Our customers refinish the painted panels of fire trucks. Sanding and buffing by hand wears out shoulders and gives uneven gloss, so we want a floor-standing six-axis buffing arm with its buffing head.

1. Volume: 150 arms a year.
2. Payload: 165 kg at the tool flange, centred up to 250 mm ahead of it, so that heavier heads can follow. The buffing head itself weighs 45 kg at most.
3. Reach: 2.4 m level from the swing axis to the wrist centre. The pad must cover upright panels 1.8 m in front of that axis, from 0.6 to 3.0 m above the floor. The arm must turn to face any direction.
4. Speed: at least 100°/s on the three main axes and 150°/s on the wrist axes. Repeatability ±0.1 mm.
5. Buffing: 150 mm hook-and-loop pads on an M14 thread, at 2,500 rpm or more. The pad holds a set force between 20 and 100 N while the panel stands up to 10 mm off either way.
6. The head carries our 3D scanner: 3.8 kg, 24 V, four M6 threads in line at 40 mm.
7. Tool flange to ISO 9409-1-125-6-M10.
8. Surroundings: sanding dust, polish and splashes. Body to IP54, wrist to IP67. Whatever covers the arm must come off for washing without taking the arm apart.
9. If power fails, the arm holds its pose and afterwards still knows its position.
10. Floor: at most 1.1 by 1.0 m, on M24 anchors. Total mass at most 1,700 kg.
11. Supply: a separate control cabinet with 400 V servo outputs, and air at 6 bar. The cabinet's cables unplug at the arm.
12. Maker: a machine builder with turning, milling, gear cutting, sheet metal, welding, plastics printing and assembly, and outside foundries, forges, moulders, stampers, heat treaters, extruders, spring makers and sewing firms.

**Design reasoning**

**Where the shoulder has to stand**

The highest panel point sets the layout. With the head pointing up, the pad stands 335 mm above the wrist centre and 217 mm in front of it. For a pad 3.0 m up and 1.8 m out, the wrist is therefore 1,583 mm out and 2,665 mm up. I choose links of 1,075 mm and 1,280 mm, the second offset by 225 mm, which stretch to 2,375 mm. With the arm straight on the floor, its shoulder is 670 mm high and the wrist 2,366 mm away: the arm would be almost straight and could hardly steer. A 600 mm pedestal brings that down to 1,887 mm. It is welded from a 20 mm floor plate, two bent 8 mm shells and a 25 mm top plate.

The shoulder stands 312 mm ahead of the swing axis. With the lower arm at its limit of 76°, the wrist reaches 312 + 1,075 × sin 76° + 1,300 = 2,655 mm.

**Nearly ten kilonewton metres at the shoulder**

The payload alone gives 165 × 9.81 × 2.34 = 3,800 N m at the shoulder with its weight at the wrist. With the arm's own weight I estimate 9,600 N m. The J2 reducer is rated at 5,400 N m, so something must help it. A counterweight at 0.5 m would need 6,100 / (9.81 × 0.5) = 1,240 kg, which breaks the mass limit. Three nested springs in a can do it instead: they pull on a crank pin 150 mm from the axis with 22 kN when the arm is upright and 41 kN when it is furthest out. 41 kN × 0.15 m is about 6,100 N m. The drive is left with an estimated 5,070 N m at worst, against its rating of 5,200.

The spring line runs far to one side of the turret, so its anchor is an iron horn with a solid beam. Two 20 mm dowels carry the twist that screw friction would not. Both are loaded, so neither can have a slot, and their holes must lie within 0.025 mm.

Each main axis has a 30 N m motor and each wrist axis one of 12 N m, all with 24 V brakes and absolute encoders. The reducers are bought cycloidal units with their own main bearings. Before losses, at low speed:

- J1: 30 × 183 = 5,490 N m, rated 4,400. The load and arm have about 2,600 kg m² at full reach. The peak of 11,000 N m gives 4 rad/s² from standstill.
- J2: 30 × 203 = 6,090 N m, rated 5,200.
- J3: 30 × 191 = 5,730 N m, rated 4,900. Load, wrist and forearm ask about 3,900.
- J4 and J5: 12 × 1.5 × 81 = 1,458 N m, rated 940. The load asks 165 × 9.81 × 0.465 = 753, plus the hand.
- J6: 12 × 1.5 × 57 = 1,026 N m, rated 490. The payload 300 mm off its axis would ask 165 × 9.81 × 0.3 = 486; the brief centres it.

**A wrist without motors**

Three wrist motors weigh 39 kg. At the wrist they would add about 500 N m to J3 and sit in the splashes. I put them behind the elbow, where they balance the forearm a little, and drive through three nested steel tubes. The slim inner tube has a bearing near each end. I estimate that it whirls at 3,800 rpm; it runs at 2,470. Bevel pairs and spur gears in the fork's cheeks take the drives on to J5 and J6.

**Iron, and aluminium where weight is far out**

At 150 a year, sand castings suit the hollow links: die-casting tools would not earn their keep, and weldments would need many fitted plates. Base, turret, horn, lower arm, elbow, fork and hand are ductile iron, with 1.5° draft on most walls and about 4 mm of stock on machined faces. The lower arm has 13 mm walls. A cable slot opens its front, where J1 twists it, so the wall there swells inward by up to 14 mm. The forearm is A356 aluminium. Its tube is loaded most 330 mm ahead of the elbow axis, where the payload gives 1,620 N × 1.415 m = 2,290 N m on 171 cm³, or 13 MPa.

Spur gears are case-hardened 16MnCr5, hobbed here and ground by a gear shop. Shafts are turned from C45, and the heavily loaded pins from 42CrMo4. Brackets are laser-cut and bent.

**Turning past a full circle**

To face every direction J1 gets ±185°. A fixed pin and lug cannot allow more than 360°, so a pin under the turret throws over a dog on the base, which stops at 187° either way. The cables rise through the hollow J1 and twist by 185° over 0.67 m, or 276° a metre. Motor wires are therefore loose fine-stranded singles, and the encoder cables are thin ones that bear 295.

**Twenty newtons from a large arm**

20 N at 2.6 m is 52 N m, one per cent of J2's rating, so the arm's own motors cannot hold such a force. A spring behind the pad would change its force along the stroke. I use an air slide: two ball rails, a 32 mm cylinder, a load cell and a proportional valve. At 6 bar the cylinder gives 480 N. The moving parts weigh about 17 kg, so with the spindle upward it needs 170 + 100 N. The stroke is 25 mm, and the drive lug meets the tray at both ends, so the load cell is never the stop. A bought 2.2 kW spindle turns the pad at 3,000 rpm. The head is built on the bench and located by two dowels on an adapter that stays on the flange.

**Cloth and conduit**

Metal guards cannot follow the joints. I dress the arm in coated fabric instead, one section for each link, with flat linings that turn on each other 1.4 mm apart at the shoulder. Hook-and-loop closures open the turret, elbow and forearm sections. Behind it, gaskets, O-rings and lip seals close the castings.

The tool's cables and hoses run outside in an 80 mm conduit. A retractor on the elbow takes up 300 mm with a spring of 110 to 300 N. The arm's own cables end at two sockets in the base's rear panel. Four cells there keep the encoders alive without mains, and are changed with the power on.

**Putting it together**

The J1 reducer goes into the turret, the base is bolted under it, and both are lifted onto the pedestal. Shoulder and lower arm follow. The balancer is jacked to length and pinned with the arm upright. Then come elbow, forearm with its tubes, wrist, panel, head, suit and conduit. Grease nipples and vent plugs serve the gear rooms; the J5 reducer is greased through the fork's left cheek.

**Against the brief**

- Volume: the processes suit 150 a year.
- Payload 165 kg: not shown. By estimate J2 has only 2.5 per cent in hand on its rating at worst. With a fifth lost in the reducer, its motor lifts only 30 × 203 × 0.8 = 4,870 N m steadily, short of 5,070: before release J2 needs stronger balancer springs or a larger motor.
- Head: met, 37 kg at most.
- Reach: met, 2,655 mm. Panel heights: met by the bare arm, whose wrist is 1,887 mm from the shoulder at the highest and 1,314 mm at the lowest, of 2,375. At the lowest panels the head points down and J4 or J6 must turn half a circle, which is to be tested with the conduit on.
- Facing any direction: met by the bare arm, missed with the conduit on, when the controller must limit J1, J4 and J6. The remaining angles are to be tested. Before release, the tool's cables and hoses must rise through the hollow J1, whose 92 mm bore they and the arm's own cables would fill to about an eighth, and enter the conduit above it. They must then bear the same twist as the motor wires.
- Speed: met by the ratios; the slowest main axis makes 115°/s and the slowest wrist axis 180°/s. With full load it is to be tested, since 4.5 kW leaves a main motor only 11 N m at 4,000 rpm in steady running. Lifting at 100°/s takes up to 5,070 × 1.745 = 8.8 kW on J2 and 3,900 × 1.745 = 6.8 kW on J3. If a fifth is lost in the reducers, the motors must give 5,070 / (203 × 0.8) = 31 N m at 3,383 rpm and 3,900 / (191 × 0.8) = 26 N m at 3,183 rpm. Wound for 16 A, a 30 N m motor makes 383 V of its own at the higher speed, which leaves too little of the 400 V; wound for 20 A it makes 307 V. The main motors therefore have the 20 A winding, on amplifiers of 50 A peak, and are ordered to give 40 N m at 3,400 rpm for 3 s. Even J3's whole travel of 204° takes only about 2 s. Full lifts without a pause between them would overheat the motors, so the controller watches their temperature and then slows the arm. That may miss the speed asked, so the buyer must say how often full loads are lifted, and the heating be worked out before release.
- Repeatability: to be tested.
- Pads and speed: met, 3,000 rpm. Float: met, ±12.5 mm. Force: range met by the cylinder, steadiness to be tested.
- Scanner: met, four M6 screws at 40 mm and a 24 V lead. Flange: met, six M10 threads on a 125 mm circle.
- IP54 and IP67: to be tested.
- Washing: missed. The base, lower arm, wrist, hand and flange sections have no closures, so they cannot all come off a complete arm. The elbow's side panel lies under the retractor's leg and the arm band under a conduit clamp, and these must be unscrewed first. The closures of the other three do not cut the cloth rings round J1 and the forearm. Before release, every section needs closures from hem to hem and through its rings, and the side panel and band must come off with the leg and clamp in place; the new edges may let in more splashes.
- Power failure: brakes and cells are there; holding is to be tested. The motors' order must name the brake torque: J2 asks 5,070 / 203 = 25 N m.
- Floor: met, 970 by 850 mm with eight anchor holes, and 945 mm across over the conduit. Mass: met by estimate, 1,445 kg.
- Supply and plugs: met, by two sockets at the base and plugs at the head.
- Maker: open. Grinding the gears' flanks needs a gear shop, which the brief does not list; the buyer must be asked for one.

None of the changes named above as due before release is in the model yet: it still has J2's present springs and motor, the tool's cables and hoses outside J1, and the suit with its missing and short closures and its trapped side panel and band.

Two more weak spots stay open. The rubber stops of J2 and J3 take a stalled drive, but not a crash at speed: at 115°/s the payload alone brings ½ × 165 × (2.34 × 2.007)² = 1,820 J, which 10 mm of rubber turns into at least 182 kN, and the stops are sized for 84. They need buffers with a longer stroke before release. The encoder cables twist close to their limit, and how long they last at full swings of J1 is to be tested; if too short, they need a longer free run.

design.py (build123d, millimetres) builds the pieces and their assembly, and ends with product, the parts list, where each made piece names the folder of its shop programs. Its other words: bodies: what moves as one, the first standing still; joins: how the copies of a body hold; joints: a tree, each at 0 in the pose drawn; stops: copies that meet at the end of a range; loops: pins that close a linkage; couples: gears, screws, belts and cables; followers: pushed along until they touch; springs: their two ends; cables: drawn only; order: each copy with the way it comes from, and how far; show: about six seconds of the product at work; stands: false if it is held, hung or bolted down; mounted: what a wall, door or bench holds; pushed: stays until it is moved on; bends: pressed aside as the other moves; yearly: how many are made in a year; spec: the ratings, loads, sizes and flows of such a product; drives: what moves each axis; tools: tool points with their payload; harnesses: wires and cables with their ends, holds and runs, cut to length; tolerances: datums, sizes and fits that matter, by piece. Part 1 of 7:

FILE: design.py
"""Six-axis buffing arm of the 165 kg class on a pedestal, in a fabric suit, with dress pack, compliance slide and spindle."""

import functools
import math
import random
from bisect import bisect
from itertools import accumulate
from types import SimpleNamespace as Sizes

from build123d import *


# ---------------------------------------------------------------- axes
PEDESTAL_H = 600
J2_OUT, J2_UP = 312, 670  # shoulder axis, from the swing axis and the base's underside
LOWER_ARM = 1075
J4_UP = 225  # forearm axis over the elbow axis
FOREARM = 1280  # to the wrist centre
HAND = 215  # wrist centre to the tool flange
POSE = {"J1": -46, "J2": 38, "J3": 15, "J4": 50, "J5": -63, "J6": 10}
# J3 is given from link to link. The controller counts it from the horizontal, where it makes 312 degrees together with J2.
TRAVEL = {"J1": (-185, 185), "J2": (-60, 76), "J3": (-125, 79), "J4": (-360, 360), "J5": (-125, 125), "J6": (-360, 360)}

# Each link has its own frame: x forward, y to the robot's left, z up when all axes stand at zero.
T0 = Pos(0, 0, PEDESTAL_H)  # base
T1 = T0 * Rot(0, 0, POSE["J1"])  # turret
T2 = T1 * Pos(J2_OUT, 0, J2_UP) * Rot(0, POSE["J2"], 0)  # lower arm, along z
T3 = T2 * Pos(0, 0, LOWER_ARM) * Rot(0, POSE["J3"], 0)  # elbow and forearm, along x
T4 = T3 * Pos(FOREARM, 0, J4_UP) * Rot(POSE["J4"], 0, 0)  # fork, from the wrist centre
T5 = T4 * Rot(0, POSE["J5"], 0)  # hand
T6 = T5 * Pos(HAND, 0, 0) * Rot(POSE["J6"], 0, 0)  # flange; the spindle points to -z


# ---------------------------------------------------------------- features
# A side is the way that a face looks ("+Z"), its level the coordinate along that axis; points on it are the two other coordinates in the order x, y, z.
# An outline is a belt, anticlockwise round circles (u, v, radius); a negative radius is an inside corner.
# Each feature changes the part that is being built and enters itself in FEATURES, from which the piece's programs are written.
FEATURES = []
WAYS = {sign + axis: Vector(*(float(sign + "1") * (axis == other) for other in "XYZ")) for axis in "XYZ" for sign in "+-"}
PITCH = {3: 0.5, 4: 0.7, 5: 0.8, 6: 1, 8: 1.25, 10: 1.5, 12: 1.75, 16: 2, 20: 2.5}
CLEARANCE = {3: 3.4, 4: 4.5, 5: 5.5, 6: 6.6, 8: 9, 10: 11, 12: 13.5, 16: 17.5, 20: 22}
HEAD = {3: 5.5, 4: 7, 5: 8.5, 6: 10, 8: 13, 10: 16, 12: 18, 16: 24, 20: 30}  # ISO 4762
COUNTERBORE = {3: 6.5, 4: 8, 5: 10, 6: 11, 8: 15, 10: 18, 12: 20, 16: 26, 20: 36}
KEYS = {5: (5, 3, 2.3), 6: (6, 3.5, 2.8), 8: (7, 4, 3.3), 10: (8, 5, 3.3)}  # DIN 6885, by width: height, depth in the shaft, depth in the hub
CIRCLIPS = {15: (1, 14.3, 1.1, 3.6, 2.2, 1.7), 20: (1.2, 19, 1.3, 4, 2.6, 2), 35: (1.5, 33, 1.6, 5.6, 3.9, 2.5)}  # DIN 471: thickness, groove, its width, lug, back, hole
BORE_CLIPS = {47: (1.75, 49.5, 1.85, 6.4, 4.4, 2.5), 62: (2, 65, 2.15, 7.3, 5.5, 2.5)}  # DIN 472, in the same order
DRAFT = math.tan(math.radians(1.5))
POINT = math.tan(math.radians(20))  # of a 140 degree drill
STOCK = 4  # on cast faces that are machined
PILOT, SPIGOT_PLAY = 0.04, 0.1  # play of a pilot, and of a spigot in a milled bore, off the shaft
PRESS, HEAVY_PRESS, SNUG = 0.04, 0.06, 0.012  # of a pin, of a thick one, and of a bearing's ring
SLOT_ROOM = 0.1  # of a dowel's diameter, at each end of its slot
CLAMP_D = 8  # holes by which a casting is screwed to its fixtures
SQUEEZE, GROOVE_W = 0.8, 1.35  # of an O-ring's cord: the depth of its groove in a face, and the width
GASKET_T, GASKET_SHEET = 1, 1.2  # as squeezed, and as cut
MIDDLE = [(0, 0)]


def note(kind, **sizes):
    FEATURES.append(Sizes(kind=kind, **sizes))


def spot(side, level, u=0, v=0):
    return Vector({"X": (level, u, v), "Y": (u, level, v), "Z": (u, v, level)}[side[1]])


def facing(side, level, u=0, v=0, turn=0):
    """The place on a face, with z out of it."""
    return Plane(spot(side, level, u, v), x_dir=WAYS["+Y" if side[1] == "X" else "+X"], z_dir=WAYS[side]).location * Rot(0, 0, turn)


def pattern(link, side, level, points):
    return [link * facing(side, level, u, v) for u, v in points]


def polar(radius, angle, middle=(0, 0)):
    return middle[0] + radius * math.cos(math.radians(angle)), middle[1] + radius * math.sin(math.radians(angle))


def circle(d, count, middle=(0, 0), start=0.5):
    return [polar(d / 2, (k + start) * 360 / count, middle) for k in range(count)]


def corners(u, v, middle=(0, 0)):
    return [(middle[0] + a * u, middle[1] + b * v) for a, b in ((1, -1), (1, 1), (-1, 1), (-1, -1))]


def oblong(u0, u1, v0, v1, r):
    return [(u1 - r, v0 + r, r), (u1 - r, v1 - r, r), (u0 + r, v1 - r, r), (u0 + r, v0 + r, r)]


def grown(outline, by):
    return [(u, v, r + by) for u, v, r in outline]


def belt(outline):
    """For each circle, the angles about its centre at which the belt runs on and off."""
    leaves = [math.degrees(math.atan2(b[1] - a[1], b[0] - a[0]) - math.acos((a[2] - b[2]) / math.dist(a[:2], b[:2]))) for a, b in zip(outline, outline[1:] + outline[:1])]
    return [(on, on + (off - on) % math.copysign(360, r)) for (_, _, r), on, off in zip(outline, leaves[-1:] + leaves, leaves)]


def wire(side, level, outline):
    if len(outline) == 1:
        return Wire.make_circle(outline[0][2], Plane(facing("+" + side[1], level, *outline[0][:2])))
    arcs = [[spot(side, level, *polar(r, angle, (u, v))) for angle in (on, (on + off) / 2, off)] for (u, v, r), (on, off) in zip(outline, belt(outline))]
    edges = []
    for arc, following in zip(arcs, arcs[1:] + arcs[:1]):
        if (arc[0] - arc[1]).length > 1e-4:
            edges.append(Edge.make_three_point_arc(*arc))
        edges.append(Edge.make_line(arc[2], following[0]))
    return Wire(edges)


def prism(side, level, outline, high):
    return Solid.extrude(Face(wire(side, level, outline)), WAYS[side] * high)


def drafted(side, parting, outline, to, edge=0):
    """A pad from the parting to a level, with draft and a rounded edge."""
    pad = Solid.make_loft([wire(side, parting, outline), wire(side, to, grown(outline, -DRAFT * abs(to - parting)))], ruled=True)
    return pad.fillet(edge, pad.edges().group_by(Axis((0, 0, 0), spot(side, to - parting)))[-1]) if edge else pad


def parted(side, parting, outline, low, high, edge=0):
    return drafted(side, parting, outline, low, edge) + drafted(side, parting, outline, high, edge)


def spun(side, profile, at=(0, 0)):
    """A solid of revolution through (radius, level); a third number rounds that corner."""
    points = [spot(side, p[1], at[0] + p[0], at[1]) for p in profile]
    face = Face(Wire.make_polygon(points))
    for p, point in zip(profile, points):
        if p[2:]:
            face = face.fillet_2d(p[2], [face.vertices().sort_by_distance(point)[0]])
    return Solid.revolve(face, 360, Axis(spot(side, 0, *at), WAYS["+" + side[1]]))


def block(x0, x1, y0, y1, z0, z1):
    return Solid.make_box(x1 - x0, y1 - y0, z1 - z0, Plane((x0, y0, z0)))


def rod(d, z0, z1, bore=0, at=(0, 0)):
    return spun("+Z", [(bore / 2, z0), (d / 2, z0), (d / 2, z1), (bore / 2, z1)], at)


def cast(outside, rooms=()):
    """outside: the pattern with its core prints; rooms: what the cores take out of it."""
    add(outside)
    for room in rooms:
        add(room, mode=Mode.SUBTRACT)
    note("cast", outside=outside, rooms=rooms)


def sunken(side, level, profile, points):
    """Takes out a round tool's shape, (radius, depth) from the mouth down, at each point."""
    tool = spun("+Z", [(0, -profile[0][1]), *((r, -depth) for r, depth in profile), *[(0, -profile[-1][1])] * bool(profile[-1][0])])
    add([place * tool for place in pattern(Pos(), side, level, points)], mode=Mode.SUBTRACT)


def faced(what, side, level, d=None, at=(0, 0), keep=0):
    """A machined face: the whole level, or a circle of it, round an island if one is kept."""
    add(facing(side, level, *at) * rod(d or 4000, 0, 60, keep), mode=Mode.SUBTRACT)
    note("face", what=what, side=side, level=level, d=d, at=at, keep=keep)


def bored(what, side, level, d, depth, points=MIDDLE, lead=1):
    sunken(side, level, [(d / 2 + lead, 0), (d / 2, lead), (d / 2, depth)] if lead else [(d / 2, 0), (d / 2, depth)], points)
    note("bore", what=what, side=side, level=level, d=d, depth=depth, points=points, lead=lead)


def drilled(what, side, level, d, depth, points, ream=False):
    sunken(side, level, [(d / 2, 0), (d / 2, depth), (0, depth + POINT * d / 2)], points)
    note("drill", what=what, side=side, level=level, d=d, depth=depth, points=points, ream=ream)


def counterbored(what, side, level, m, seat, depth, points):
    """A screw's hole, with a flat seat for its head so far down."""
    sunken(side, level, [(COUNTERBORE[m] / 2, 0), (COUNTERBORE[m] / 2, seat), (CLEARANCE[m] / 2, seat), (CLEARANCE[m] / 2, depth), (0, depth + POINT * CLEARANCE[m] / 2)], points)
    note("drill", what=what, side=side, level=level, d=CLEARANCE[m], depth=depth, points=points, ream=False)
    note("seat", what=what, side=side, level=level, d=COUNTERBORE[m], depth=seat, points=points)


def spot_faced(what, side, level, m, points, deep=STOCK):
    """Flat seats for screw heads at this level, so deep in a cast face."""
    top = level + deep * WAYS[side].dot(Vector(1, 1, 1))
    sunken(side, top, [(COUNTERBORE[m] / 2, 0), (COUNTERBORE[m] / 2, deep)], points)
    note("seat", what=what, side=side, level=top, d=COUNTERBORE[m], depth=deep, points=points)


def tapped(what, side, level, m, depth, points, pitch=None, drill=0):
    pitch = pitch or PITCH[m]
    core, drill = round(m - pitch + 0.01, 1), drill or depth + 2 * pitch
    sunken(side, level, [(m / 2, 0), (m / 2, depth), (core / 2, depth), (core / 2, drill), *[(0, drill + POINT * core / 2)] * (core <= 25)], points)
    note("tap", what=what, side=side, level=level, m=m, pitch=pitch, d=core, thread=depth, depth=drill, points=points)


def threaded(side, level, m, pitch, long):
    """An outside thread, from the end at this level."""
    note("thread", side=side, level=level, m=m, pitch=pitch, long=long)


def marked(side, level, at):
    """One of the two zero marks of an axis; they stand in line when it is at zero."""
    drilled("zero mark", side, level, 3, 2, [at])


def lifting(side, level, m, depth, points):
    tapped("eyebolts", side, level, m, depth, points)


def pocketed(what, side, level, outline, depth):
    add(prism(side, level, outline, -depth), mode=Mode.SUBTRACT)
    note("pocket", what=what, side=side, level=level, outline=outline, depth=depth)


def dowelled(side, level, d, depth, pair):
    """One dowel stands in a reamed hole, the other in a slot that points at it and takes up the scatter of their pitch"""
    (u0, v0), (u, v) = pair
    room = SLOT_ROOM * d / math.dist(*pair)
    drilled("dowel", side, level, d, depth, pair[:1], ream=True)
    pocketed("slot of the other dowel", side, level, [(u + way * room * (u - u0), v + way * room * (v - v0), d / 2) for way in (-1, 1)], depth)


def outlined(side, level, outline, thick):
    """A plate with this outline under the face."""
    add(prism(side, level, outline, -thick))
    note("outline", side=side, level=level, outline=outline, depth=thick)


def stepped(start, steps, lead, inside=False):
    """(radius, z) along diameters that each end at a z, with a chamfer on every corner that stands out."""
    way, points, far = -1 if inside else 1, [], 1e4 if inside else 0
    for before, (d, end), after in zip([far] + [d for d, _ in steps], steps, [d for d, _ in steps[1:]] + [far]):
        first, last = (min(lead, max(way * (d - other) / 4, 0), (end - start) / 4) * bool(d) for other in (before, after))
        points += [(d / 2 - way * first, start)] * bool(first) + [(d / 2, start + first), (d / 2, end - last)] + [(d / 2 - way * last, end)] * bool(last)
        start = end
    return points


def lathed(start, outside, inside=(), lead=0.5):
    """A round shape on the z axis; outside and inside are (diameter, z at its end)."""
    return spun("+Z", stepped(start, outside, lead) + stepped(start, inside or [(0, outside[-1][1])], lead, True)[::-1])


def turned(start, outside, inside=(), lead=0.5):
    add(lathed(start, outside, inside, lead))
    note("turn", start=start, outside=outside, inside=inside, lead=lead)


def groove(d, z, way):
    """For the circlip that lies against a face at z, on that side of it."""
    _, root, wide = CIRCLIPS[d][:3]
    return root, *sorted((z, z + way * wide))


def recessed(what, d, root, z0, z1):
    add(rod(d + 1, z0, z1, root), mode=Mode.SUBTRACT)
    note("groove", what=what, d=d, root=root, z0=z0, z1=z1)


def grooved(d, z, way):
    recessed("circlip groove", d, *groove(d, z, way))


def grooved_inside(d, z, way=1):
    """For the circlip in a bore that lies against a face at z, on that side of it."""
    _, root, wide = BORE_CLIPS[d][:3]
    z0, z1 = sorted((z, z + way * wide))
    add(rod(root, z0, z1), mode=Mode.SUBTRACT)
    note("inside groove", what="circlip groove", d=d, root=root, z0=z0, z1=z1)


def ringed(d, seal, z):
    """The groove round a spigot for an O-ring (bore, cord), with its middle at z."""
    half = GROOVE_W * seal[1] / 2
    recessed("O-ring groove", d, seal[0], z - half, z + half)


def key_seat(d, wide, long, z):
    """The outline and depth of a key's seat on the +x side of a shaft."""
    return [(0, z - (long - wide) / 2, wide / 2), (0, z + (long - wide) / 2, wide / 2)], KEYS[wide][1]


def seated(d, wide, long, z):
    pocketed("key seat", "+X", d / 2, *key_seat(d, wide, long, z))


def keyway(d, wide, z0, z1):
    return block(0, d / 2 + KEYS[wide][2], -wide / 2, wide / 2, z0, z1)


def broached(d, wide, z0, z1):
    add(keyway(d, wide, z0, z1), mode=Mode.SUBTRACT)
    note("broach", wide=wide, to=d / 2 + KEYS[wide][2], z0=z0, z1=z1)


BACKLASH = 0.06  # of the module


def tip(module, teeth):
    return module * (teeth + 2)


def half_gap(pitch, teeth, r, backlash=BACKLASH):
    """Half the angle of the gap between involute teeth of 20 degrees, at a radius."""
    base = pitch * math.cos(math.radians(20))
    roll = lambda r: math.sqrt(max((r / base) ** 2 - 1, 0)) - math.acos(min(base / r, 1))
    return math.degrees((math.pi / 2 + backlash) / teeth - roll(pitch) + roll(r))


def hobbed(module, teeth, z0, z1):
    """One tooth stands on +x. The shop can't grind flanks: a gear shop does so after hardening, to quality 6, and they stand here at that size"""
    pitch = module * teeth / 2
    flank = [pitch + module * k for k in (-1.25, -0.6, 0.2, 1.05)]
    gaps = [(*polar(r, (k + 0.5) * 360 / teeth + way * half_gap(pitch, teeth, r)), z0) for k in range(teeth) for way in (-1, 1) for r in flank[::way]]
    add(Solid.extrude(Face(wire("+Z", z0, [(0, 0, pitch + 3 * module)]), [Wire.make_polygon(gaps)]), (0, 0, z1 - z0)), mode=Mode.SUBTRACT)
    note("hob", module=module, teeth=teeth, z0=z0, z1=z1)


def sawn(z0, z1, d, bore=0):
    add(rod(d, z0, z1, bore))
    note("saw", z0=z0, z1=z1, d=d, bore=bore)


def allowance(thick, radius, angle):
    return math.radians(abs(angle)) * (radius + thick * k_factor(thick, radius))


def k_factor(thick, radius):
    return 0.38 if radius <= thick else 0.43 if radius <= 3 * thick else 0.5


def setback(thick, radius, angle=90):
    """How far the middle of a bend lies from the outer corner, in the flat."""
    return (radius + thick) * math.tan(math.radians(angle / 2)) - allowance(thick, radius, angle) / 2


def holes(d, points):
    return [[(u, v, d / 2)] for u, v in points]


def sheet(thick, outline, cutouts=(), bends=(), radius=None):
    """A blank on z = 0 and its bends (side, level of the bend's middle, angle), the outermost first: all beyond the line folds up."""
    radius = radius or thick
    flat = Face(wire("+Z", 0, outline), [wire("+Z", 0, cutout) for cutout in cutouts])
    part = Solid.extrude(flat, (0, 0, thick))
    for side, level, angle in bends:
        out, half = WAYS[side], allowance(thick, radius, angle) / 2
        begin, end = (Plane(spot(side, level) + out * step, z_dir=out) for step in (-half, half))
        axis = Axis(begin.origin + Vector(0, 0, thick + radius if angle > 0 else -radius), out.cross(WAYS["+Z"]) * math.copysign(1, angle))
        rest, flange = split(part, begin, Keep.BOTTOM, mode=Mode.PRIVATE), split(part, end, Keep.TOP, mode=Mode.PRIVATE)
        roots = [face for face in rest.faces().filter_by(begin) if abs((face.center() - begin.origin).dot(out)) < 1e-4]
        part = rest.fuse(*(Solid.revolve(root, abs(angle), axis) for root in roots), (Pos(out * -2 * half) * flange).rotate(axis, abs(angle)), tol=1e-4)
    add(part)
    note("sheet", thick=thick, outline=outline, cutouts=cutouts, bends=bends, radius=radius)


def section(x, y0, y1, z0, z1, n, mid, slope):
    """The outline across X at x: y0 to y1 wide at height mid, z0 to z1 high. n: 2 an ellipse, 6 nearly square. Both halves lean in from mid by slope."""
    y, half, edges = (y0 + y1) / 2, (y1 - y0) / 2, []
    for high in (z1 - mid, z0 - mid):
        lean = slope * abs(high)
        turns = [k * math.pi / 400 for k in range(401)]
        rise = [abs(math.sin(t)) ** (2 / n) if 0 < k < 400 else 0 for k, t in enumerate(turns)]
        fine = [Vector(x, y + (half - lean * r) * math.copysign(abs(math.cos(t)) ** (2 / n), math.cos(t)), mid + high * r) for t, r in zip(turns, rise)]
        run = [0, *accumulate((b - a).length for a, b in zip(fine, fine[1:]))]
        spots = [(bisect(run, s := run[-1] * k / 12) - 1, s) for k in range(1, 12)]
        points = [fine[0], *(fine[i] + (fine[i + 1] - fine[i]) * ((s - run[i]) / (run[i + 1] - run[i])) for i, s in spots), fine[-1]]
        ways = [Vector(0, -lean, way * high).normalized() * (run[-1] / 12) for way in (1, -1)]
        edges.append(Edge.make_spline(points, ways, parameters=list(range(13)), scale=False))
    return Wire(edges)


def lofted(rows, n, mid, at, wall=0):
    """A smooth solid along X of the plane through evenly spaced rows (x, y0, y1, z0, z1); with a wall, the room inside it."""
    return Solid.make_loft([at * section(x, y0 + wall, y1 - wall, z0 + wall, z1 - wall, n, mid, 2 * DRAFT) for x, y0, y1, z0, z1 in rows])


# ---------------------------------------------------------------- standard parts
SOCKET = {3: 2.5, 4: 3, 5: 4, 6: 5, 8: 6, 10: 8, 12: 10, 16: 14, 20: 17}
BEARINGS = {6002: (15, 32, 9), 6004: (20, 42, 12), 6007: (35, 62, 14), 6011: (55, 90, 18), 6204: (20, 47, 14), 6802: (15, 24, 5), 6810: (50, 65, 7), 6817: (85, 110, 13), 6824: (120, 150, 16),
            6902: (15, 28, 7), 6904: (20, 37, 9), 6906: (30, 47, 9), 6913: (65, 90, 13)}
NIPPLE, BASE_NIPPLE = Sizes(m=10, pitch=1, flats=11), Sizes(m=14, pitch=1.5, flats=17)
NIPPLE_LONG, PLUG_M, PLUG_PITCH, PLUG_LONG = 5.5, 12, 1.5, 10
ROD_END = Sizes(bore=40, m=35, pitch=1.5, ball=53, wide=28, eye=94, eye_wide=33, ring=22, neck=49, long=85, thread=36, mouth=4)


def hexagon(flats, z0, z1):
    return prism("+Z", z0, [(*p, 0) for p in circle(flats / math.cos(math.pi / 6), 6)], z1 - z0)


@functools.cache
def make_screw(m, long):
    with BuildPart() as screw:
        add(spun("+Z", [(0, -long), (m / 2 - 0.5, -long), (m / 2, 0.5 - long), (m / 2, 0), (HEAD[m] / 2, 0), (HEAD[m] / 2, 0.9 * m), (HEAD[m] / 2 - 0.1 * m, m), (0, m)]))
        add(hexagon(SOCKET[m], 0.45 * m, m), mode=Mode.SUBTRACT)
    return screw.part


@functools.cache
def make_button_screw(m, long):
    with BuildPart() as screw:
        add(spun("+Z", [(0, -long), (m / 2 - 0.45, -long), (m / 2, 0.45 - long), (m / 2, 0), (0.95 * m, 0), (0.95 * m, 0.1 * m), (0.8 * m, 0.3 * m), (0.4 * m, 0.55 * m), (0, 0.55 * m)]))
        add(hexagon(SOCKET[m - 1], 0.15 * m, m), mode=Mode.SUBTRACT)
    return screw.part


def make_ring(d, bore, thick):
    """A washer, shim, bush, standoff or dowel."""
    with BuildPart() as ring:
        add(lathed(0, [(d, thick)], [(bore, thick)], 0.3))
    return ring.part


def make_clinch_nut():
    with BuildPart() as nut:
        add(rod(7.9, 0, 2, 4))
        add(rod(5.4, -0.9, 0, 4))
    return nut.part


@functools.cache
def make_bearing(number, outer):
    bore, d, wide = BEARINGS[number]
    race, play = bore + 0.32 * (d - bore), 0.05 * outer
    track = [(race + 2 * play, 0.3 * wide + play), (race + 2 * play - 1, 0.7 * wide - play), (race + 2 * play, wide)]
    with BuildPart() as ring:
        add(lathed(0, [(d, wide)] if outer else track, track if outer else [(bore, wide)], 0.3))
    return ring.part


def make_key(wide, long):
    with BuildPart() as key:
        with BuildSketch():
            SlotOverall(long, wide)
        extrude(amount=KEYS[wide][0])
        chamfer(key.faces().filter_by(Plane.XY).edges(), 0.3)
    return key.part


def key_at(d, wide, long, z):
    return Pos(d / 2 - KEYS[wide][1], 0, z) * Rot(0, 90, 0)


def make_circlip(d):
    thick, root, _, lug, back, hole = CIRCLIPS[d]
    with BuildPart() as clip:
        with BuildSketch():
            with Locations((0, 0.2 * back)):
                Circle(root / 2 + 0.8 * back)
            with Locations((0, -0.3 * root)):
                Rectangle(2.9 * lug, root, align=(Align.CENTER, Align.MAX))
            Circle(root / 2 + lug, mode=Mode.INTERSECT)
            Circle(root / 2, mode=Mode.SUBTRACT)
            Rectangle(0.9 * lug, root, align=(Align.CENTER, Align.MAX), mode=Mode.SUBTRACT)
            with Locations(*[(way * 0.95 * lug, -math.sqrt((root / 2 + lug / 2) ** 2 - (0.95 * lug) ** 2)) for way in (-1, 1)]):
                Circle(hole / 2, mode=Mode.SUBTRACT)
        extrude(amount=thick)
    return clip.part


def make_bore_clip(d):
    thick, root, _, lug, back, hole = BORE_CLIPS[d]
    with BuildPart() as clip:
        with BuildSketch():
            Circle(root / 2)
            with Locations((0, -0.2 * back)):
                Circle(root / 2 - 0.8 * back, mode=Mode.SUBTRACT)
            with Locations((0, lug - root / 2)):
                Rectangle(2.7 * lug, lug, align=(Align.CENTER, Align.MAX))
            Circle(root / 2, mode=Mode.INTERSECT)
            Rectangle(1.1 * lug, root, align=(Align.CENTER, Align.MAX), mode=Mode.SUBTRACT)
            with Locations(*[(way * 0.95 * lug, lug - hole - root / 2) for way in (-1, 1)]):
                Circle(hole / 2, mode=Mode.SUBTRACT)
        extrude(amount=thick)
    return clip.part


def make_o_ring(bore, cord):
    with BuildPart() as ring:
        Torus((bore + cord) / 2, cord / 2)
    return ring.part


def lip_seal(shaft, d, z0, z1):
    across = [(0.93, 0), (1, 0.1), (1, 0.9), (0.93, 1), (0.74, 1), (0.72, 0.28), (0.34, 0.28), (0.4, 0.95), (0.25, 0.95), (0, 0.72), (0.22, 0.28), (0.24, 0)]
    return spun("+Z", [((shaft + a * (d - shaft)) / 2, z0 + b * (z1 - z0)) for a, b in across])


def make_shaft_seal(shaft, d, wide):
    with BuildPart() as seal:
        add(lip_seal(shaft, d, 0, wide))
    return seal.part


def make_grease_nipple(size):
    head = [(3, 0), (3, 3), (2.45, 4.4), (2.45, 5.8), (3.25, 6.8), (3.25, 7.9), (1.6, 10.5), (0, 10.5), (0, 3), (1.25, 3)]
    with BuildPart() as nipple:
        add(spun("+Z", [(1.25, -NIPPLE_LONG), (size.m / 2 - 0.6, -NIPPLE_LONG), (size.m / 2, 0.6 - NIPPLE_LONG), (size.m / 2, 0), *head]))
        add(hexagon(size.flats, 0, 3) - rod(2.5, 0, 3))
    return nipple.part


def make_screw_plug():
    with BuildPart() as plug:
        add(lathed(-PLUG_LONG, [(PLUG_M, 0)]))
        add(hexagon(6, -5, 0), mode=Mode.SUBTRACT)
    return plug.part


# Grease is pumped in on one side of each gear room, and leaves by the opened plug on its far side. Both threads are tapered and need no seat.
def grease_inlet(side, level, at, wall, size=NIPPLE):
    tapped("grease nipple", side, level, size.m, 8, [at], size.pitch, wall)


def grease_outlet(side, level, at, wall):
    tapped("vent plug", side, level, PLUG_M, 15, [at], PLUG_PITCH, max(wall, 18))


def make_rod_end_body():
    end = ROD_END
    with BuildPart() as body:
        with Locations(Rot(90, 0, 0)):
            Cylinder(end.eye / 2, end.eye_wide)
        fillet(body.edges().filter_by(GeomType.CIRCLE), 3)
        add(lathed(-end.long, [(end.neck, -end.eye / 2 + 6)], lead=1.4))
        add(lathed(-end.long, [(end.m + 1, end.mouth - end.long), (end.m, end.thread - end.long)], lead=0), mode=Mode.SUBTRACT)
        add([prism(side, way * end.ring / 2, [(0, 0, end.ball / 2 + 4)], end.wide) for side, way in (("+Y", 1), ("-Y", -1))], mode=Mode.SUBTRACT)
        Sphere(end.ball / 2 + 0.03, mode=Mode.SUBTRACT)
    return body.part


def make_rod_end_ball():
    with BuildPart() as ball:
        Sphere(ROD_END.ball / 2)
        Box(ROD_END.eye, ROD_END.wide, ROD_END.eye, mode=Mode.INTERSECT)
        with Locations(Rot(90, 0, 0)):
            Cylinder(ROD_END.bore / 2, ROD_END.eye, mode=Mode.SUBTRACT)
    return ball.part


def make_spring(spring, long):
    with BuildPart() as coil:
        add(rod(spring.d, 0, long, spring.d - 2 * spring.wire))
    return coil.part


# ---------------------------------------------------------------- servo motors
# The mounting face is z = 0, the shaft points to +z and the sockets to +x. stator, brake and cap: how far each ends behind the face.
MAIN_MOTOR = Sizes(side=174, flange=18, pilot=114.3, holes=200, m=12, shaft=35, shoulder=8, nose=62, key=(10, 32, 33), stator=195, brake=240, cap=285, bore=100, seal=(120, 3))
WRIST_MOTOR = Sizes(side=130, flange=12, pilot=110, holes=145, m=8, shaft=24, shoulder=6, nose=36, key=(8, 25, 21), stator=145, brake=180, cap=215, bore=72, seal=(114, 2.5))
PINION_WIDE = 50  # between a main motor's shoulder and its circlip
POWER_SOCKET, SIGNAL_SOCKET = (26, 18), (16, 12)  # across and high: M23 and M12
DRAW_BOLT_AT = 76  # its head, from the face of a main motor


def octagon(side, cut):
    half = side / 2
    return [(a * u, a * v, 0) for a in (1, -1) for u, v in ((half, cut - half), (half, half - cut), (half - cut, half), (cut - half, half))]


def seal_groove(seal, z, way):
    bore, cord = seal
    return rod(bore + 2 * GROOVE_W * cord, *sorted((z, z + way * SQUEEZE * cord)), bore)


def seal_at(seal, z, way):
    return Pos(0, 0, z + way * SQUEEZE * seal[1] / 2)


def power_socket(motor):
    return Vector(motor.side / 2 + POWER_SOCKET[1], -8, 25 - motor.stator)


def signal_socket(motor):
    return Vector(0.35 * motor.side + SIGNAL_SOCKET[1], 0, 16 - motor.cap)


def socket(mouth, d, long):
    return prism("-X", mouth.X, [(mouth.Y, mouth.Z, d / 2)], long)


def make_motor_stator(motor):
    with BuildPart() as stator:
        add(prism("-Z", 0, octagon(motor.side, 0.03 * motor.side), motor.flange))
        add(prism("-Z", 0, octagon(motor.side, 0.29 * motor.side), motor.stator))
        add(lathed(-1, [(motor.pilot - PILOT, 4)]))
        add(socket(power_socket(motor), POWER_SOCKET[0], 2 * POWER_SOCKET[1]))
        add(lathed(-motor.stator, [(0.8 * motor.bore, motor.flange - motor.stator), (motor.bore, -motor.flange), (0.8 * motor.bore, -2), (motor.shaft + 11, 4)], lead=0), mode=Mode.SUBTRACT)
        add(seal_groove(motor.seal, 0, -1), mode=Mode.SUBTRACT)
        add([rod(CLEARANCE[motor.m], -motor.flange, 0, at=p) for p in circle(motor.holes, 4)], mode=Mode.SUBTRACT)
    return stator.part


def make_motor_bearing(motor):
    with BuildPart() as bearing:
        add(lathed(0, [(0.8 * motor.bore, motor.flange - 2)], [(motor.shaft + 10.06, motor.flange - 2)]))
    return bearing.part


def make_motor_rotor(motor):
    journal = motor.shaft + 10
    with BuildPart() as rotor:
        add(lathed(20 - motor.cap, [(12, -motor.brake), (journal, motor.flange - 1.9 - motor.stator), (journal + 8, motor.flange + 10 - motor.stator), (motor.bore - 2, -motor.flange - 10),
                                    (journal + 8, -motor.flange - 0.1), (journal, motor.shoulder), (motor.shaft, motor.nose)]))
        seated(motor.shaft, *motor.key)
        add(rod(motor.m, motor.nose - 2.5 * motor.m, motor.nose), mode=Mode.SUBTRACT)
        if motor.shaft in CIRCLIPS:
            grooved(motor.shaft, motor.shoulder + PINION_WIDE, 1)
    return rotor.part


def make_motor_brake(motor):
    with BuildPart() as brake:
        add(prism("-Z", -motor.stator, octagon(motor.side - 4, 0.29 * motor.side), motor.brake - motor.stator))
        add(rod(motor.shaft + 12, -motor.brake, -motor.stator), mode=Mode.SUBTRACT)
    return brake.part


def make_motor_encoder(motor):
    with BuildPart() as encoder:
        add(lathed(6 - motor.cap, [(60, -motor.brake)], [(0, 18 - motor.cap), (12.4, -motor.brake)]))
    return encoder.part


def make_motor_cap(motor):
    side = 0.7 * motor.side
    with BuildPart() as cap:
        add(prism("-Z", -motor.brake, octagon(side, 0.29 * side), motor.cap - motor.brake))
        chamfer(cap.edges().group_by(Axis.Z)[0], 5)
        add(rod(side - 14, 3 - motor.cap, -motor.brake), mode=Mode.SUBTRACT)
        add(socket(signal_socket(motor), SIGNAL_SOCKET[0], SIGNAL_SOCKET[1] + 2))
    return cap.part


# ---------------------------------------------------------------- cycloidal reducers
# The carrier's output face is z = 0 and the input side z = long. seat: the face of the flange that is bolted down; heads: its other face.
def reducer(d, pilot, long, seat, heads, case_screws, carrier, carrier_screws, sun, ratio, face_seal, bore=0, through=False, foot=None):
    """Screws are (thread, count, circle); sun is the input gear's diameter; face_seal the O-ring in the carrier's face; through: the carrier's screws pass right through it, and its input shaft runs in it on two ball bearings; foot: the ball bearing in a hollow carrier on which the input gear stands."""
    if through:
        carrier_holes = [polar(carrier_screws[2] / 2, column + way * 15) for column in (60, 180, 300) for way in (-1, 1)]
    else:
        carrier_holes = circle(carrier_screws[2], carrier_screws[1])
    return Sizes(d=d, pilot=pilot, long=long, seat=seat, heads=heads, case_m=case_screws[0], case_holes=circle(case_screws[2], case_screws[1]), carrier=carrier, carrier_m=carrier_screws[0],
                 carrier_holes=carrier_holes, sun=sun, ratio=ratio, bore=bore, through=through, foot=foot, crank=(carrier + sun) / 4, race=round(0.035 * pilot), seal=(pilot, 3 if pilot > 200 else 1.5),
                 face_seal=face_seal, play=SPIGOT_PLAY if pilot > 200 else PILOT)


J1_REDUCER = reducer(440, 380, 125, 95, 65, (12, 12, 412), 320, (16, 12, 250), 160, 61, (190, 3), bore=112, foot=6824)
J2_REDUCER = reducer(395, 335, 135, 95, 65, (16, 12, 366), 280, (16, 12, 190), 56, 203, (100, 3))
J3_REDUCER = reducer(325, 280, 115, 73, 45, (12, 12, 303), 232, (16, 12, 160), 56, 191, (100, 3))
J4_REDUCER = reducer(190, 160, 80, 65, 49, (8, 8, 175), 132, (10, 8, 100), 54, 81, (120, 1.5), bore=37, foot=6810)
J5_REDUCER = reducer(190, 160, 70, 54, 68, (8, 8, 175), 132, (12, 6, 100), 26, 81, (120, 1.5), through=True)
J6_REDUCER = reducer(160, 132, 65, 45, 31, (8, 8, 146), 108, (6, 16, 96), 32, 57, (50, 2))
DISC_FROM, DISC_TO, HOLD_TO = 0.32, 0.62, 0.86  # of the length: the discs, and the end of the flange that holds the cranks
INPUT_NOSE = 6  # from the carrier's face to the first bearing of an input shaft
FOOT_SUNK = 2  # the foot bearing, below the discs: it carries the input gear with the centre gear of J1, and with the tube of J4 when the forearm points down


def case_gap(gear):
    return 10 if gear.pilot > 200 else 6


def main_bearing_at(gear):
    return [Pos(0, 0, DISC_FROM * gear.long - 1.5 * gear.race), Pos(0, 0, DISC_TO * gear.long)]


def input_bearing_at(gear):
    return [Pos(0, 0, INPUT_NOSE), Pos(0, 0, HOLD_TO * gear.long - BEARINGS[6904][2])]


def foot_at(gear):
    return DISC_FROM * gear.long - FOOT_SUNK - BEARINGS[gear.foot][2]


def disc_at(gear):
    return [Pos(0, 0, (DISC_FROM + k * (DISC_TO - DISC_FROM) / 2) * gear.long + 0.3) for k in range(2)]


def crank_at(gear):
    return [Pos(*p, 0) for p in circle(2 * gear.crank, 3, start=0)]


def columns(gear, play, z0, z1):
    """The three columns that join the carrier's flanges."""
    middle, r = (gear.carrier_holes[0][0] ** 2 + gear.carrier_holes[0][1] ** 2) ** 0.5 if gear.through else gear.crank, (gear.carrier - gear.sun) / 12 + play
    return [prism("+Z", z0, [(*polar(middle, angle + way * 15), r) for way in (-1, 1)], z1 - z0) for angle in (60, 180, 300)]


def make_reducer_case(gear):
    low, high = sorted((gear.seat, gear.heads))
    end, wide = max(gear.long - 4, high), gear.carrier + gear.race
    outside = [(gear.pilot - gear.play, low), (gear.d, high)] + [(gear.pilot - gear.play, end)] * (end > high)
    with BuildPart() as case:
        add(lathed(case_gap(gear), outside, [(wide + gear.race, DISC_FROM * gear.long), (gear.carrier + 2, DISC_TO * gear.long), (wide + gear.race, end)], 1))
        add([rod(CLEARANCE[gear.case_m], low, high, at=p) for p in gear.case_holes], mode=Mode.SUBTRACT)
        add(seal_groove(gear.seal, gear.seat, math.copysign(1, gear.heads - gear.seat)), mode=Mode.SUBTRACT)
    return case.part


def make_reducer_bearing(gear):
    with BuildPart() as bearing:
        add(lathed(0, [(gear.carrier + 2 * gear.race, 1.5 * gear.race)], [(gear.carrier - gear.race + 0.06, 1.5 * gear.race)]))
    return bearing.part


def make_reducer_seal(gear):
    with BuildPart() as seal:
        add(lip_seal(gear.carrier - gear.play, gear.carrier + 2 * gear.race, case_gap(gear) + 1, DISC_FROM * gear.long - 1.5 * gear.race - 1))
    return seal.part


def make_reducer_carrier(gear):
    first, second, end = (f * gear.long for f in (DISC_FROM, DISC_TO, HOLD_TO))
    ring, journal, (_, seat, wide) = 1.5 * gear.race + 0.05, gear.carrier - gear.race, BEARINGS[6904]
    near, far = ([(seat, INPUT_NOSE + wide), (seat - 6, first)], [(seat - 6, end - wide), (seat, end)]) if gear.through else ([(gear.sun - 8, first)], [(gear.sun + 2, end)])
    if gear.foot:
        near = [(BEARINGS[gear.foot][1] - 6, foot_at(gear)), (BEARINGS[gear.foot][1], first)]
    with BuildPart() as carrier:
        add(lathed(0, [(gear.carrier - gear.play, first - ring), (journal, first)], near, 1))
        add(lathed(second, [(journal, second + ring), (gear.carrier, end)], far))
        add(columns(gear, 0, first, second))
        add([rod(0.2 * (gear.carrier - gear.sun), second, end, at=p) for p in circle(2 * gear.crank, 3, start=0)], mode=Mode.SUBTRACT)
        add(seal_groove(gear.face_seal, 0, 1), mode=Mode.SUBTRACT)
        if gear.through:
            add([rod(CLEARANCE[gear.carrier_m], 0, end, at=p) for p in gear.carrier_holes], mode=Mode.SUBTRACT)
        else:
            add([rod(gear.carrier_m, 0, 1.8 * gear.carrier_m, at=p) for p in gear.carrier_holes], mode=Mode.SUBTRACT)
    return carrier.part


def make_foot_bearing(gear):
    bore, d, wide = BEARINGS[gear.foot]
    return make_ring(d, bore, wide)


def make_reducer_disc(gear):
    """The lobes and the ring pins are left plain"""
    thick = (DISC_TO - DISC_FROM) / 2 * gear.long - 0.6
    with BuildPart() as disc:
        add(rod(gear.carrier + 1, 0, thick, gear.sun + 4))
        add(columns(gear, 1.5, 0, thick), mode=Mode.SUBTRACT)
        add([rod(0.26 * (gear.carrier - gear.sun), 0, thick, at=p) for p in circle(2 * gear.crank, 3, start=0)], mode=Mode.SUBTRACT)
    return disc.part


def make_reducer_crank(gear):
    """A crankshaft with its planet gear."""
    room = gear.carrier - gear.sun
    with BuildPart() as crank:
        add(lathed(DISC_FROM * gear.long, [(0.26 * room, DISC_TO * gear.long), (0.2 * room, HOLD_TO * gear.long + 1), (room / 2 - 0.6, gear.long - 1)]))
    return crank.part


def sun_gear(gear, further, inside):
    """The input gear, from the carrier's output flange on, or from its foot bearing."""
    if gear.foot:
        journal, _, wide = BEARINGS[gear.foot]
        return lathed(foot_at(gear), [(journal - 0.06, foot_at(gear) + wide + 0.1), (1.05 * journal, DISC_FROM * gear.long + FOOT_SUNK), (gear.sun, gear.long), *further], inside)
    return lathed(DISC_FROM * gear.long + 0.2, [(gear.sun, gear.long), *further], inside)


def make_main_input(gear, motor_face):
    """The input gear of J2 or J3, bored for the motor's shaft and its draw bolt."""
    motor = MAIN_MOTOR
    end, floor = motor_face - motor.shoulder, motor_face - motor.nose - 2
    with BuildPart() as sleeve:
        add(sun_gear(gear, [(gear.sun - 2, end)], [(24, motor_face - DRAW_BOLT_AT), (CLEARANCE[motor.m], floor), (motor.shaft, end)]))
        add(keyway(motor.shaft, motor.key[0], floor, end), mode=Mode.SUBTRACT)
    return sleeve.part


# ---------------------------------------------------------------- pedestal
PEDESTAL_X, PEDESTAL_LONG, PEDESTAL_WIDE = -45, 790, 670
FLOOR_T, TOP_T, SHELL_T, SHELL_BEND, SHELL_IN = 20, 25, 8, 25, 10
TOP_GROUND = 0.4  # comes off the top plate
FLOOR_OUT, ANCHOR_D = 90, 26
SHELL_H = PEDESTAL_H - FLOOR_T - TOP_T + TOP_GROUND
FOOT_HOLES, FOOT_DOWELS, FOOT_DOWEL = corners(265, 205) + corners(175, 245), [(0, -250), (0, 250)], 20


def make_floor_plate():
    x, y = PEDESTAL_LONG / 2 + FLOOR_OUT, PEDESTAL_WIDE / 2 + FLOOR_OUT
    with BuildPart() as plate:
        sheet(FLOOR_T, oblong(-x, x, -y, y, 40), [oblong(-260, 260, -200, 200, 80), *holes(ANCHOR_D, corners(x - 45, y - 140) + corners(x - 140, y - 45))])
    return plate.part


def make_pedestal_shell():
    back = setback(SHELL_T, SHELL_BEND)
    bend = PEDESTAL_WIDE / 2 - SHELL_IN - back
    end = bend + PEDESTAL_LONG / 2 - SHELL_IN - back
    with BuildPart() as shell:
        sheet(SHELL_T, oblong(-end, end, 0, SHELL_H, 0), bends=[("+X", bend, 90), ("-X", -bend, 90)], radius=SHELL_BEND)
    return shell.part


def make_top_plate():
    x, y = PEDESTAL_LONG / 2, PEDESTAL_WIDE / 2
    with BuildPart() as plate:
        sheet(TOP_T, oblong(PEDESTAL_X - x, PEDESTAL_X + x, -y, y, 30), holes(260, MIDDLE))
        faced("mounting face", "+Z", TOP_T - TOP_GROUND)
        tapped("base screws", "+Z", TOP_T - TOP_GROUND, 20, TOP_T + 5, FOOT_HOLES)
        drilled("dowels", "+Z", TOP_T - TOP_GROUND, FOOT_DOWEL, TOP_T + 2, FOOT_DOWELS, ream=True)
    return plate.part


def make_foot_dowel():
    with BuildPart() as pin:
        turned(1 - TOP_T, [(FOOT_DOWEL + PRESS, -1), (FOOT_DOWEL - PILOT, 20)], lead=1)
    return pin.part


# ---------------------------------------------------------------- base
FOOT_X, FOOT_Y, FOOT_T = 305, 280, 32
CEILING, J1_FACE, RECESS = 110, 140, 6  # the carrier stands in a recess on the base's top
BOX_REAR, BOX_FRONT, BOX_HALF, BOX_H, BOX_WALL, BOX_ROOF = -400, -232, 162, 204, 14, 26
PANEL_T, SOCKET_FLANGE = 4, 4
PANEL_SCREWS = corners(146, 45) + corners(70, 88)
PANEL_OPENING = oblong(-130, 130, -74, 74, 20)
CABLE_TUBE_D, CABLE_TUBE_TOP = 100, 364
BRACKET_W, BRACKET_T, BRACKET_FOOT, BRACKET_LEG, BRACKET_HOLES, BRACKET_TIE = 30, 3, 54, 72, (24, 44), 51
BASE_CLAMPS = corners(220, 200) + corners(115, 255)
BASE_TIE = (-165, 20)  # the bracket's corner under the ceiling
BOX_INSIDE, EARTH_AT, LUG_RING_T = BOX_FRONT - 20, (-100, 150), 1  # the earth screw stands in the box's front wall
J1_INLET, J1_INLET_Z, J1_WAY_R = 235, 125, 68  # the grease comes up into the reducer beside the cable tube
# A pin under the turret throws the dog over against one of two lugs, which stops J1 at 187 degrees either way.
DOG_AT, DOG_Z, DOG_T, DOG_HUB, DOG_TIP, DOG_LONG, DOG_SWING = (-376, 0), 206, 25, 24, 5, 149, 25
DOG_PIN, DOG_PIN_DEEP, DOG_LUG = 24, 20, [(-313, 60), (-330, 85)]
# The mastering fixture is pinned and screwed to two pads on the foot, and takes the tool flange: this sets the zero of all six encoders.
FIXTURE_X, FIXTURE_PIN, FIXTURE_SCREW = 278, 110, 146


def make_base():
    top = J1_FACE + RECESS + STOCK
    with BuildPart() as base:
        foot = drafted("+Z", -STOCK, oblong(-FOOT_X, FOOT_X, -FOOT_Y, FOOT_Y, 50), FOOT_T + STOCK, 6)
        cone = spun("+Z", [(0, -50), (205, -50), (218, -STOCK), (244, -STOCK), (226, top, 14), (46, top), (42, top + 40), (0, top + 40)])
        box = drafted("+Z", -STOCK, oblong(BOX_REAR - 60, BOX_FRONT, -BOX_HALF - 3, BOX_HALF + 3, 20), BOX_H, 8)
        duct = drafted("+Z", -STOCK, oblong(BOX_FRONT - 30, -170, -125, 125, 15), top - 14, 8)
        room = spun("+Z", [(0, -60), (300, -60), (300, -STOCK), (216, -STOCK), (202, CEILING - STOCK, 8), (46, CEILING - STOCK), (46, top), (60, top), (60, top + 50), (0, top + 50)])
        inside = prism("+X", BOX_REAR + 22, oblong(BOX_WALL - BOX_HALF, BOX_HALF - BOX_WALL, BOX_WALL, BOX_H - BOX_ROOF, 15), BOX_INSIDE - BOX_REAR - 22)
        mouth = prism("+X", BOX_REAR - 1, [(u, v + BOX_H / 2, r) for u, v, r in PANEL_OPENING], 30) + block(BOX_REAR - 70, BOX_REAR, -200, 200, -10, 220)
        pads = [drafted("+Z", -STOCK, oblong(220, J1_INLET + 3.2, -20, 20, 8), top - 3, 3), drafted("+Z", BOX_H - 6, [(*DOG_AT, DOG_HUB - 3)], DOG_Z + 3)]
        lugs = [drafted("+Z", BOX_H - 6, [(x, way * y, 20) for x, y in DOG_LUG], DOG_Z + DOG_T, 3) for way in (-1, 1)]
        cast(foot + cone + box + duct + pads + lugs, [room + inside + mouth + prism("+X", BOX_FRONT - 30, oblong(-105, 105, BOX_WALL + 2, CEILING - 12, 15), 120)])
        faced("foot", "-Z", 0)
        faced("seats of the carrier screws", "-Z", CEILING, 386)
        drilled("carrier screws", "-Z", CEILING, CLEARANCE[J1_REDUCER.carrier_m], top - CEILING, J1_REDUCER.carrier_holes)
        tapped("cable bracket", "-Z", CEILING, 6, 12, [(BASE_TIE[0], BASE_TIE[1] + k) for k in BRACKET_HOLES])
        faced("top", "+Z", J1_FACE + RECESS, 456)
        bored("recess for the carrier", "+Z", J1_FACE + RECESS, J1_REDUCER.carrier, RECESS)
        bored("seat of the cable tube", "+Z", J1_FACE, CABLE_TUBE_D, J1_FACE - CEILING + 1)
        drilled("foot screws", "-Z", 0, CLEARANCE[20], FOOT_T + STOCK + 1, FOOT_HOLES)
        spot_faced("foot screws", "+Z", FOOT_T, 20, FOOT_HOLES)
        drilled("clamping", "+Z", FOOT_T + STOCK, CLAMP_D, FOOT_T + 2 * STOCK + 1, BASE_CLAMPS)
        dowelled("-Z", 0, FOOT_DOWEL, 24, FOOT_DOWELS)
        reach = DOG_LONG * (DOG_HUB - 9.5) / (DOG_HUB - DOG_TIP)
        pocketed("room for the dog", "+Z", DOG_Z + DOG_T, [(*DOG_AT, DOG_HUB), *((*polar(reach, way * DOG_SWING, DOG_AT), 9.5) for way in (-1, 1))], DOG_T)
        bored("dog's pin", "+Z", DOG_Z, DOG_PIN, DOG_PIN_DEEP + 1, [DOG_AT])
        for way in (-1, 1):
            pocketed("pad of the fixture", "+Z", FOOT_T + STOCK, oblong(FIXTURE_X - 22, FOOT_X + 10, *sorted((way * (FIXTURE_PIN - 18), way * (FIXTURE_SCREW + 18))), 9.5), STOCK)
        drilled("fixture's pins", "+Z", FOOT_T, 12, 20, corners(0, FIXTURE_PIN, (FIXTURE_X, 0))[:2], ream=True)
        tapped("fixture", "+Z", FOOT_T, 12, 20, corners(0, FIXTURE_SCREW, (FIXTURE_X, 0))[:2])
        drilled("grease way", "+Z", J1_FACE, 14, J1_FACE - J1_INLET_Z + 7, [(J1_WAY_R, 0)])
        grease_inlet("+X", J1_INLET, (0, J1_INLET_Z), J1_INLET - J1_WAY_R - 1, BASE_NIPPLE)
        lifting("+Z", FOOT_T + STOCK, 20, FOOT_T + STOCK + 5, BASE_CLAMPS[:4])
        marked("+X", J1_INLET - 0.5, (0, J1_FACE))
        tapped("connector panel", "-X", BOX_REAR, 6, 12, [(u, v + BOX_H / 2) for u, v in PANEL_SCREWS])
        tapped("earth screw", "-X", BOX_INSIDE, 6, 11, [EARTH_AT])
    return base.part


def make_stop_dog():
    with BuildPart() as dog:
        outlined("+Z", DOG_T, [(0, 0, DOG_HUB), (DOG_LONG, 0, DOG_TIP)], DOG_T)
        bored("pin", "+Z", DOG_T, DOG_PIN + 0.3, DOG_T + 1)
    return dog.part


def make_dog_pin():
    with BuildPart() as pin:
        turned(-DOG_PIN_DEEP, [(DOG_PIN + PRESS, DOG_T + 0.3), (DOG_PIN + 10, DOG_T + 4)])
    return pin.part


def make_cable_tube():
    with BuildPart() as tube:
        turned(CEILING + 2, [(CABLE_TUBE_D + 2 * PRESS, J1_FACE), (CABLE_TUBE_D + 6, J1_FACE + 6), (CABLE_TUBE_D, CABLE_TUBE_TOP)], [(CABLE_TUBE_D - 8, CABLE_TUBE_TOP)], 1)
    return tube.part

def make_cable_bracket():
    back = setback(BRACKET_T, BRACKET_T)
    with BuildPart() as bracket:
        sheet(BRACKET_T, oblong(-BRACKET_FOOT, BRACKET_LEG - 2 * back, -BRACKET_W / 2, BRACKET_W / 2, 6), holes(CLEARANCE[6], [(-k, 0) for k in BRACKET_HOLES]) + [oblong(slot - 3, slot + 3, -6, 6, 2) for slot in (BRACKET_TIE - 2 * back + way * 13 for way in (-1, 1))], [("+X", -back, 90)])
    return bracket.part


# The panel's x runs to the robot's left and its y down; z = 0 lies on the gasket.
PANEL = T0 * facing("-X", BOX_REAR - GASKET_T, 0, BOX_H / 2)
PANEL_OUTLINE = oblong(-156, 156, -97, 97, 12)
# Heavy-duty bulkhead housings: size 24 B for the motors, with one module for each, and size 10 B for the encoders. holes and cut are half lengths.
MOTOR_SOCKET, ENCODER_SOCKET = Sizes(x=-92, holes=65, cut=56), Sizes(x=-30, holes=41.5, cut=33)
SOCKET_HOLES, SOCKET_CUT, SOCKET_OUT, SOCKET_IN, MODULE_W = 16, 18, 30, 16, 14.6
SOCKET_SCREWS = [p for size in (MOTOR_SOCKET, ENCODER_SOCKET) for p in corners(SOCKET_HOLES, size.holes, (size.x, 0))]
BOARD_AT, BOARD_X, BOARD_Y, BOARD_T, BOARD_HOLES, STANDOFF = (66, 0), 100, 110, 1.6, (45, 50), 10
BOARD_CORNER, BOARD_HOLE_D = 3, 3.2
BATTERY_AT, BATTERY_LEAD, LEAD_HOLE = (66, 0), (0, -64), 12


def make_connector_panel():
    windows = [oblong(size.x - SOCKET_CUT, size.x + SOCKET_CUT, -size.cut, size.cut, 3) for size in (MOTOR_SOCKET, ENCODER_SOCKET)]
    with BuildPart() as panel:
        sheet(PANEL_T, PANEL_OUTLINE, windows + holes(CLEARANCE[6], PANEL_SCREWS) + holes(LEAD_HOLE, [(BATTERY_AT[0] + BATTERY_LEAD[0], BATTERY_LEAD[1])]))
        drilled("standoffs", "+Z", PANEL_T, 4.2, PANEL_T + 1, corners(*BOARD_HOLES, BOARD_AT))
        tapped("sockets and battery box", "+Z", PANEL_T, 4, PANEL_T + 2, SOCKET_SCREWS + battery_screws())
    return panel.part


def battery_screws():
    return corners(52, 30, BATTERY_AT)[::2]


def make_panel_gasket():
    with BuildPart() as gasket:
        sheet(GASKET_SHEET, PANEL_OUTLINE, [PANEL_OPENING, *holes(7, PANEL_SCREWS)])
    return gasket.part


def make_panel_socket(size):
    with BuildPart() as housing:
        add(prism("+Z", 0, oblong(-21.5, 21.5, -size.holes - 5, size.holes + 5, 4), SOCKET_FLANGE))
        add(prism("+Z", 0, oblong(-21.5, 21.5, 5 - size.holes, size.holes - 5, 5), SOCKET_OUT))
        add(prism("+Z", 8, oblong(-SOCKET_CUT, SOCKET_CUT, -size.cut, size.cut, 3), SOCKET_OUT), mode=Mode.SUBTRACT)
        add(prism("-Z", 20, oblong(1 - SOCKET_CUT, SOCKET_CUT - 1, 1 - size.cut, size.cut - 1, 3), 20 + PANEL_T + SOCKET_IN))
        add([rod(CLEARANCE[4], 0, SOCKET_FLANGE, at=p) for p in corners(SOCKET_HOLES, size.holes)], mode=Mode.SUBTRACT)
    return housing.part


def make_battery_box():
    """Its leads come out of a bush that reaches through the panel."""
    with BuildPart() as box:
        add(prism("+Z", 0, oblong(-58, 58, -38, 38, 6), SOCKET_FLANGE))
        add(prism("+Z", 0, oblong(-45, 45, -73, 60, 10), 22))
        add(rod(LEAD_HOLE - 0.6, -PANEL_T - 1, 0, at=BATTERY_LEAD))
        add([rod(CLEARANCE[4], 0, SOCKET_FLANGE, at=(u - BATTERY_AT[0], v)) for u, v in battery_screws()], mode=Mode.SUBTRACT)
    return box.part


def make_encoder_board():
    with BuildPart() as board:
        with BuildSketch():
            RectangleRounded(BOARD_X, BOARD_Y, BOARD_CORNER)
            with Locations(*corners(*BOARD_HOLES)):
                Circle(BOARD_HOLE_D / 2, mode=Mode.SUBTRACT)
        extrude(amount=BOARD_T)
    return board.part


# ---------------------------------------------------------------- turret
TURRET_SEAT, HEM_Z, TURRET_TOP, DECK = J1_FACE + J1_REDUCER.seat, 256, 346, 350
J1_MODULE, CENTRE_TEETH, J1_PINION_TEETH, J1_GEAR_W = 3, 78, 26, 25
J1_MOTOR_AT = (-60, -144)  # 156 from the axis
J1_MOTOR_WAY = math.degrees(math.atan2(J1_MOTOR_AT[1], J1_MOTOR_AT[0]))
J1_PAD, J1_PAD_END = (-166, 30, 270, DECK + 11), -246  # under the motor: rear, front, underside and top at the parting, and the y of its end
J1_GEAR_Z = 277
CENTRE_SCREWS, CENTRE_BEARING_Z, TUBE_SEAL = circle(144, 6), 304, (CABLE_TUBE_D, 120, 12)
J2_AT = (J2_OUT, J2_UP)
ARM_SEAT, J2_MOTOR_FACE = 145, -45  # y of both carriers' faces, and of the motor's
J2_FACE = ARM_SEAT - J2_REDUCER.seat
HORN_SCREWS, HORN_ROOT_T = [(x, z) for z in (402, 446) for x in (120, 180, 240)], 45
HORN_DOWELS, DOWEL_D, DOWEL_LONG, DOWEL_DEEP = [(290, 424), (122, 490)], 20, 70, 37  # they take the balancer's 13 kN m, which friction alone would not
# A stop's spigot takes the 84 kN of a stalled drive, and its foot the 3.7 kN m. After a crash at speed it is renewed, as is the dog of J1.
STOP_PAD, STOP_D, STOP_FOOT, STOP_LONG, STOP_SPIGOT, STOP_DEEP, STOP_EAR, BUFFER_D, BUFFER_LONG = 116, 44, 60, 62, 40, 26, 35, 64, 36
SWING_PIN_AT, SWING_PIN, SWING_PIN_DEEP = (250, 0), 36, 40
J2_STOP_WAYS = (-34, 202)
J2_STOPS = [polar(235, angle, J2_AT) for angle in J2_STOP_WAYS]
MAST_W, MAST_T, MAST_FOOT, MAST_LEG, MAST_HOLES = 60, 4, 34, 105, (22, 18)
MAST_TIE = 80  # from the foot
MAST_OUT = 127  # the corner of a mast, from the axis of the motor beside it
J2_MASTS = (90, 180)  # angles about the motor
DECK_CLAMPS = [polar(206, angle) for angle in (45, 75, 105, 135, 165, 195, 285)]  # on the case screws
J1_OUTLET, MOTOR_INLET = (-142, 18), (106, -20)
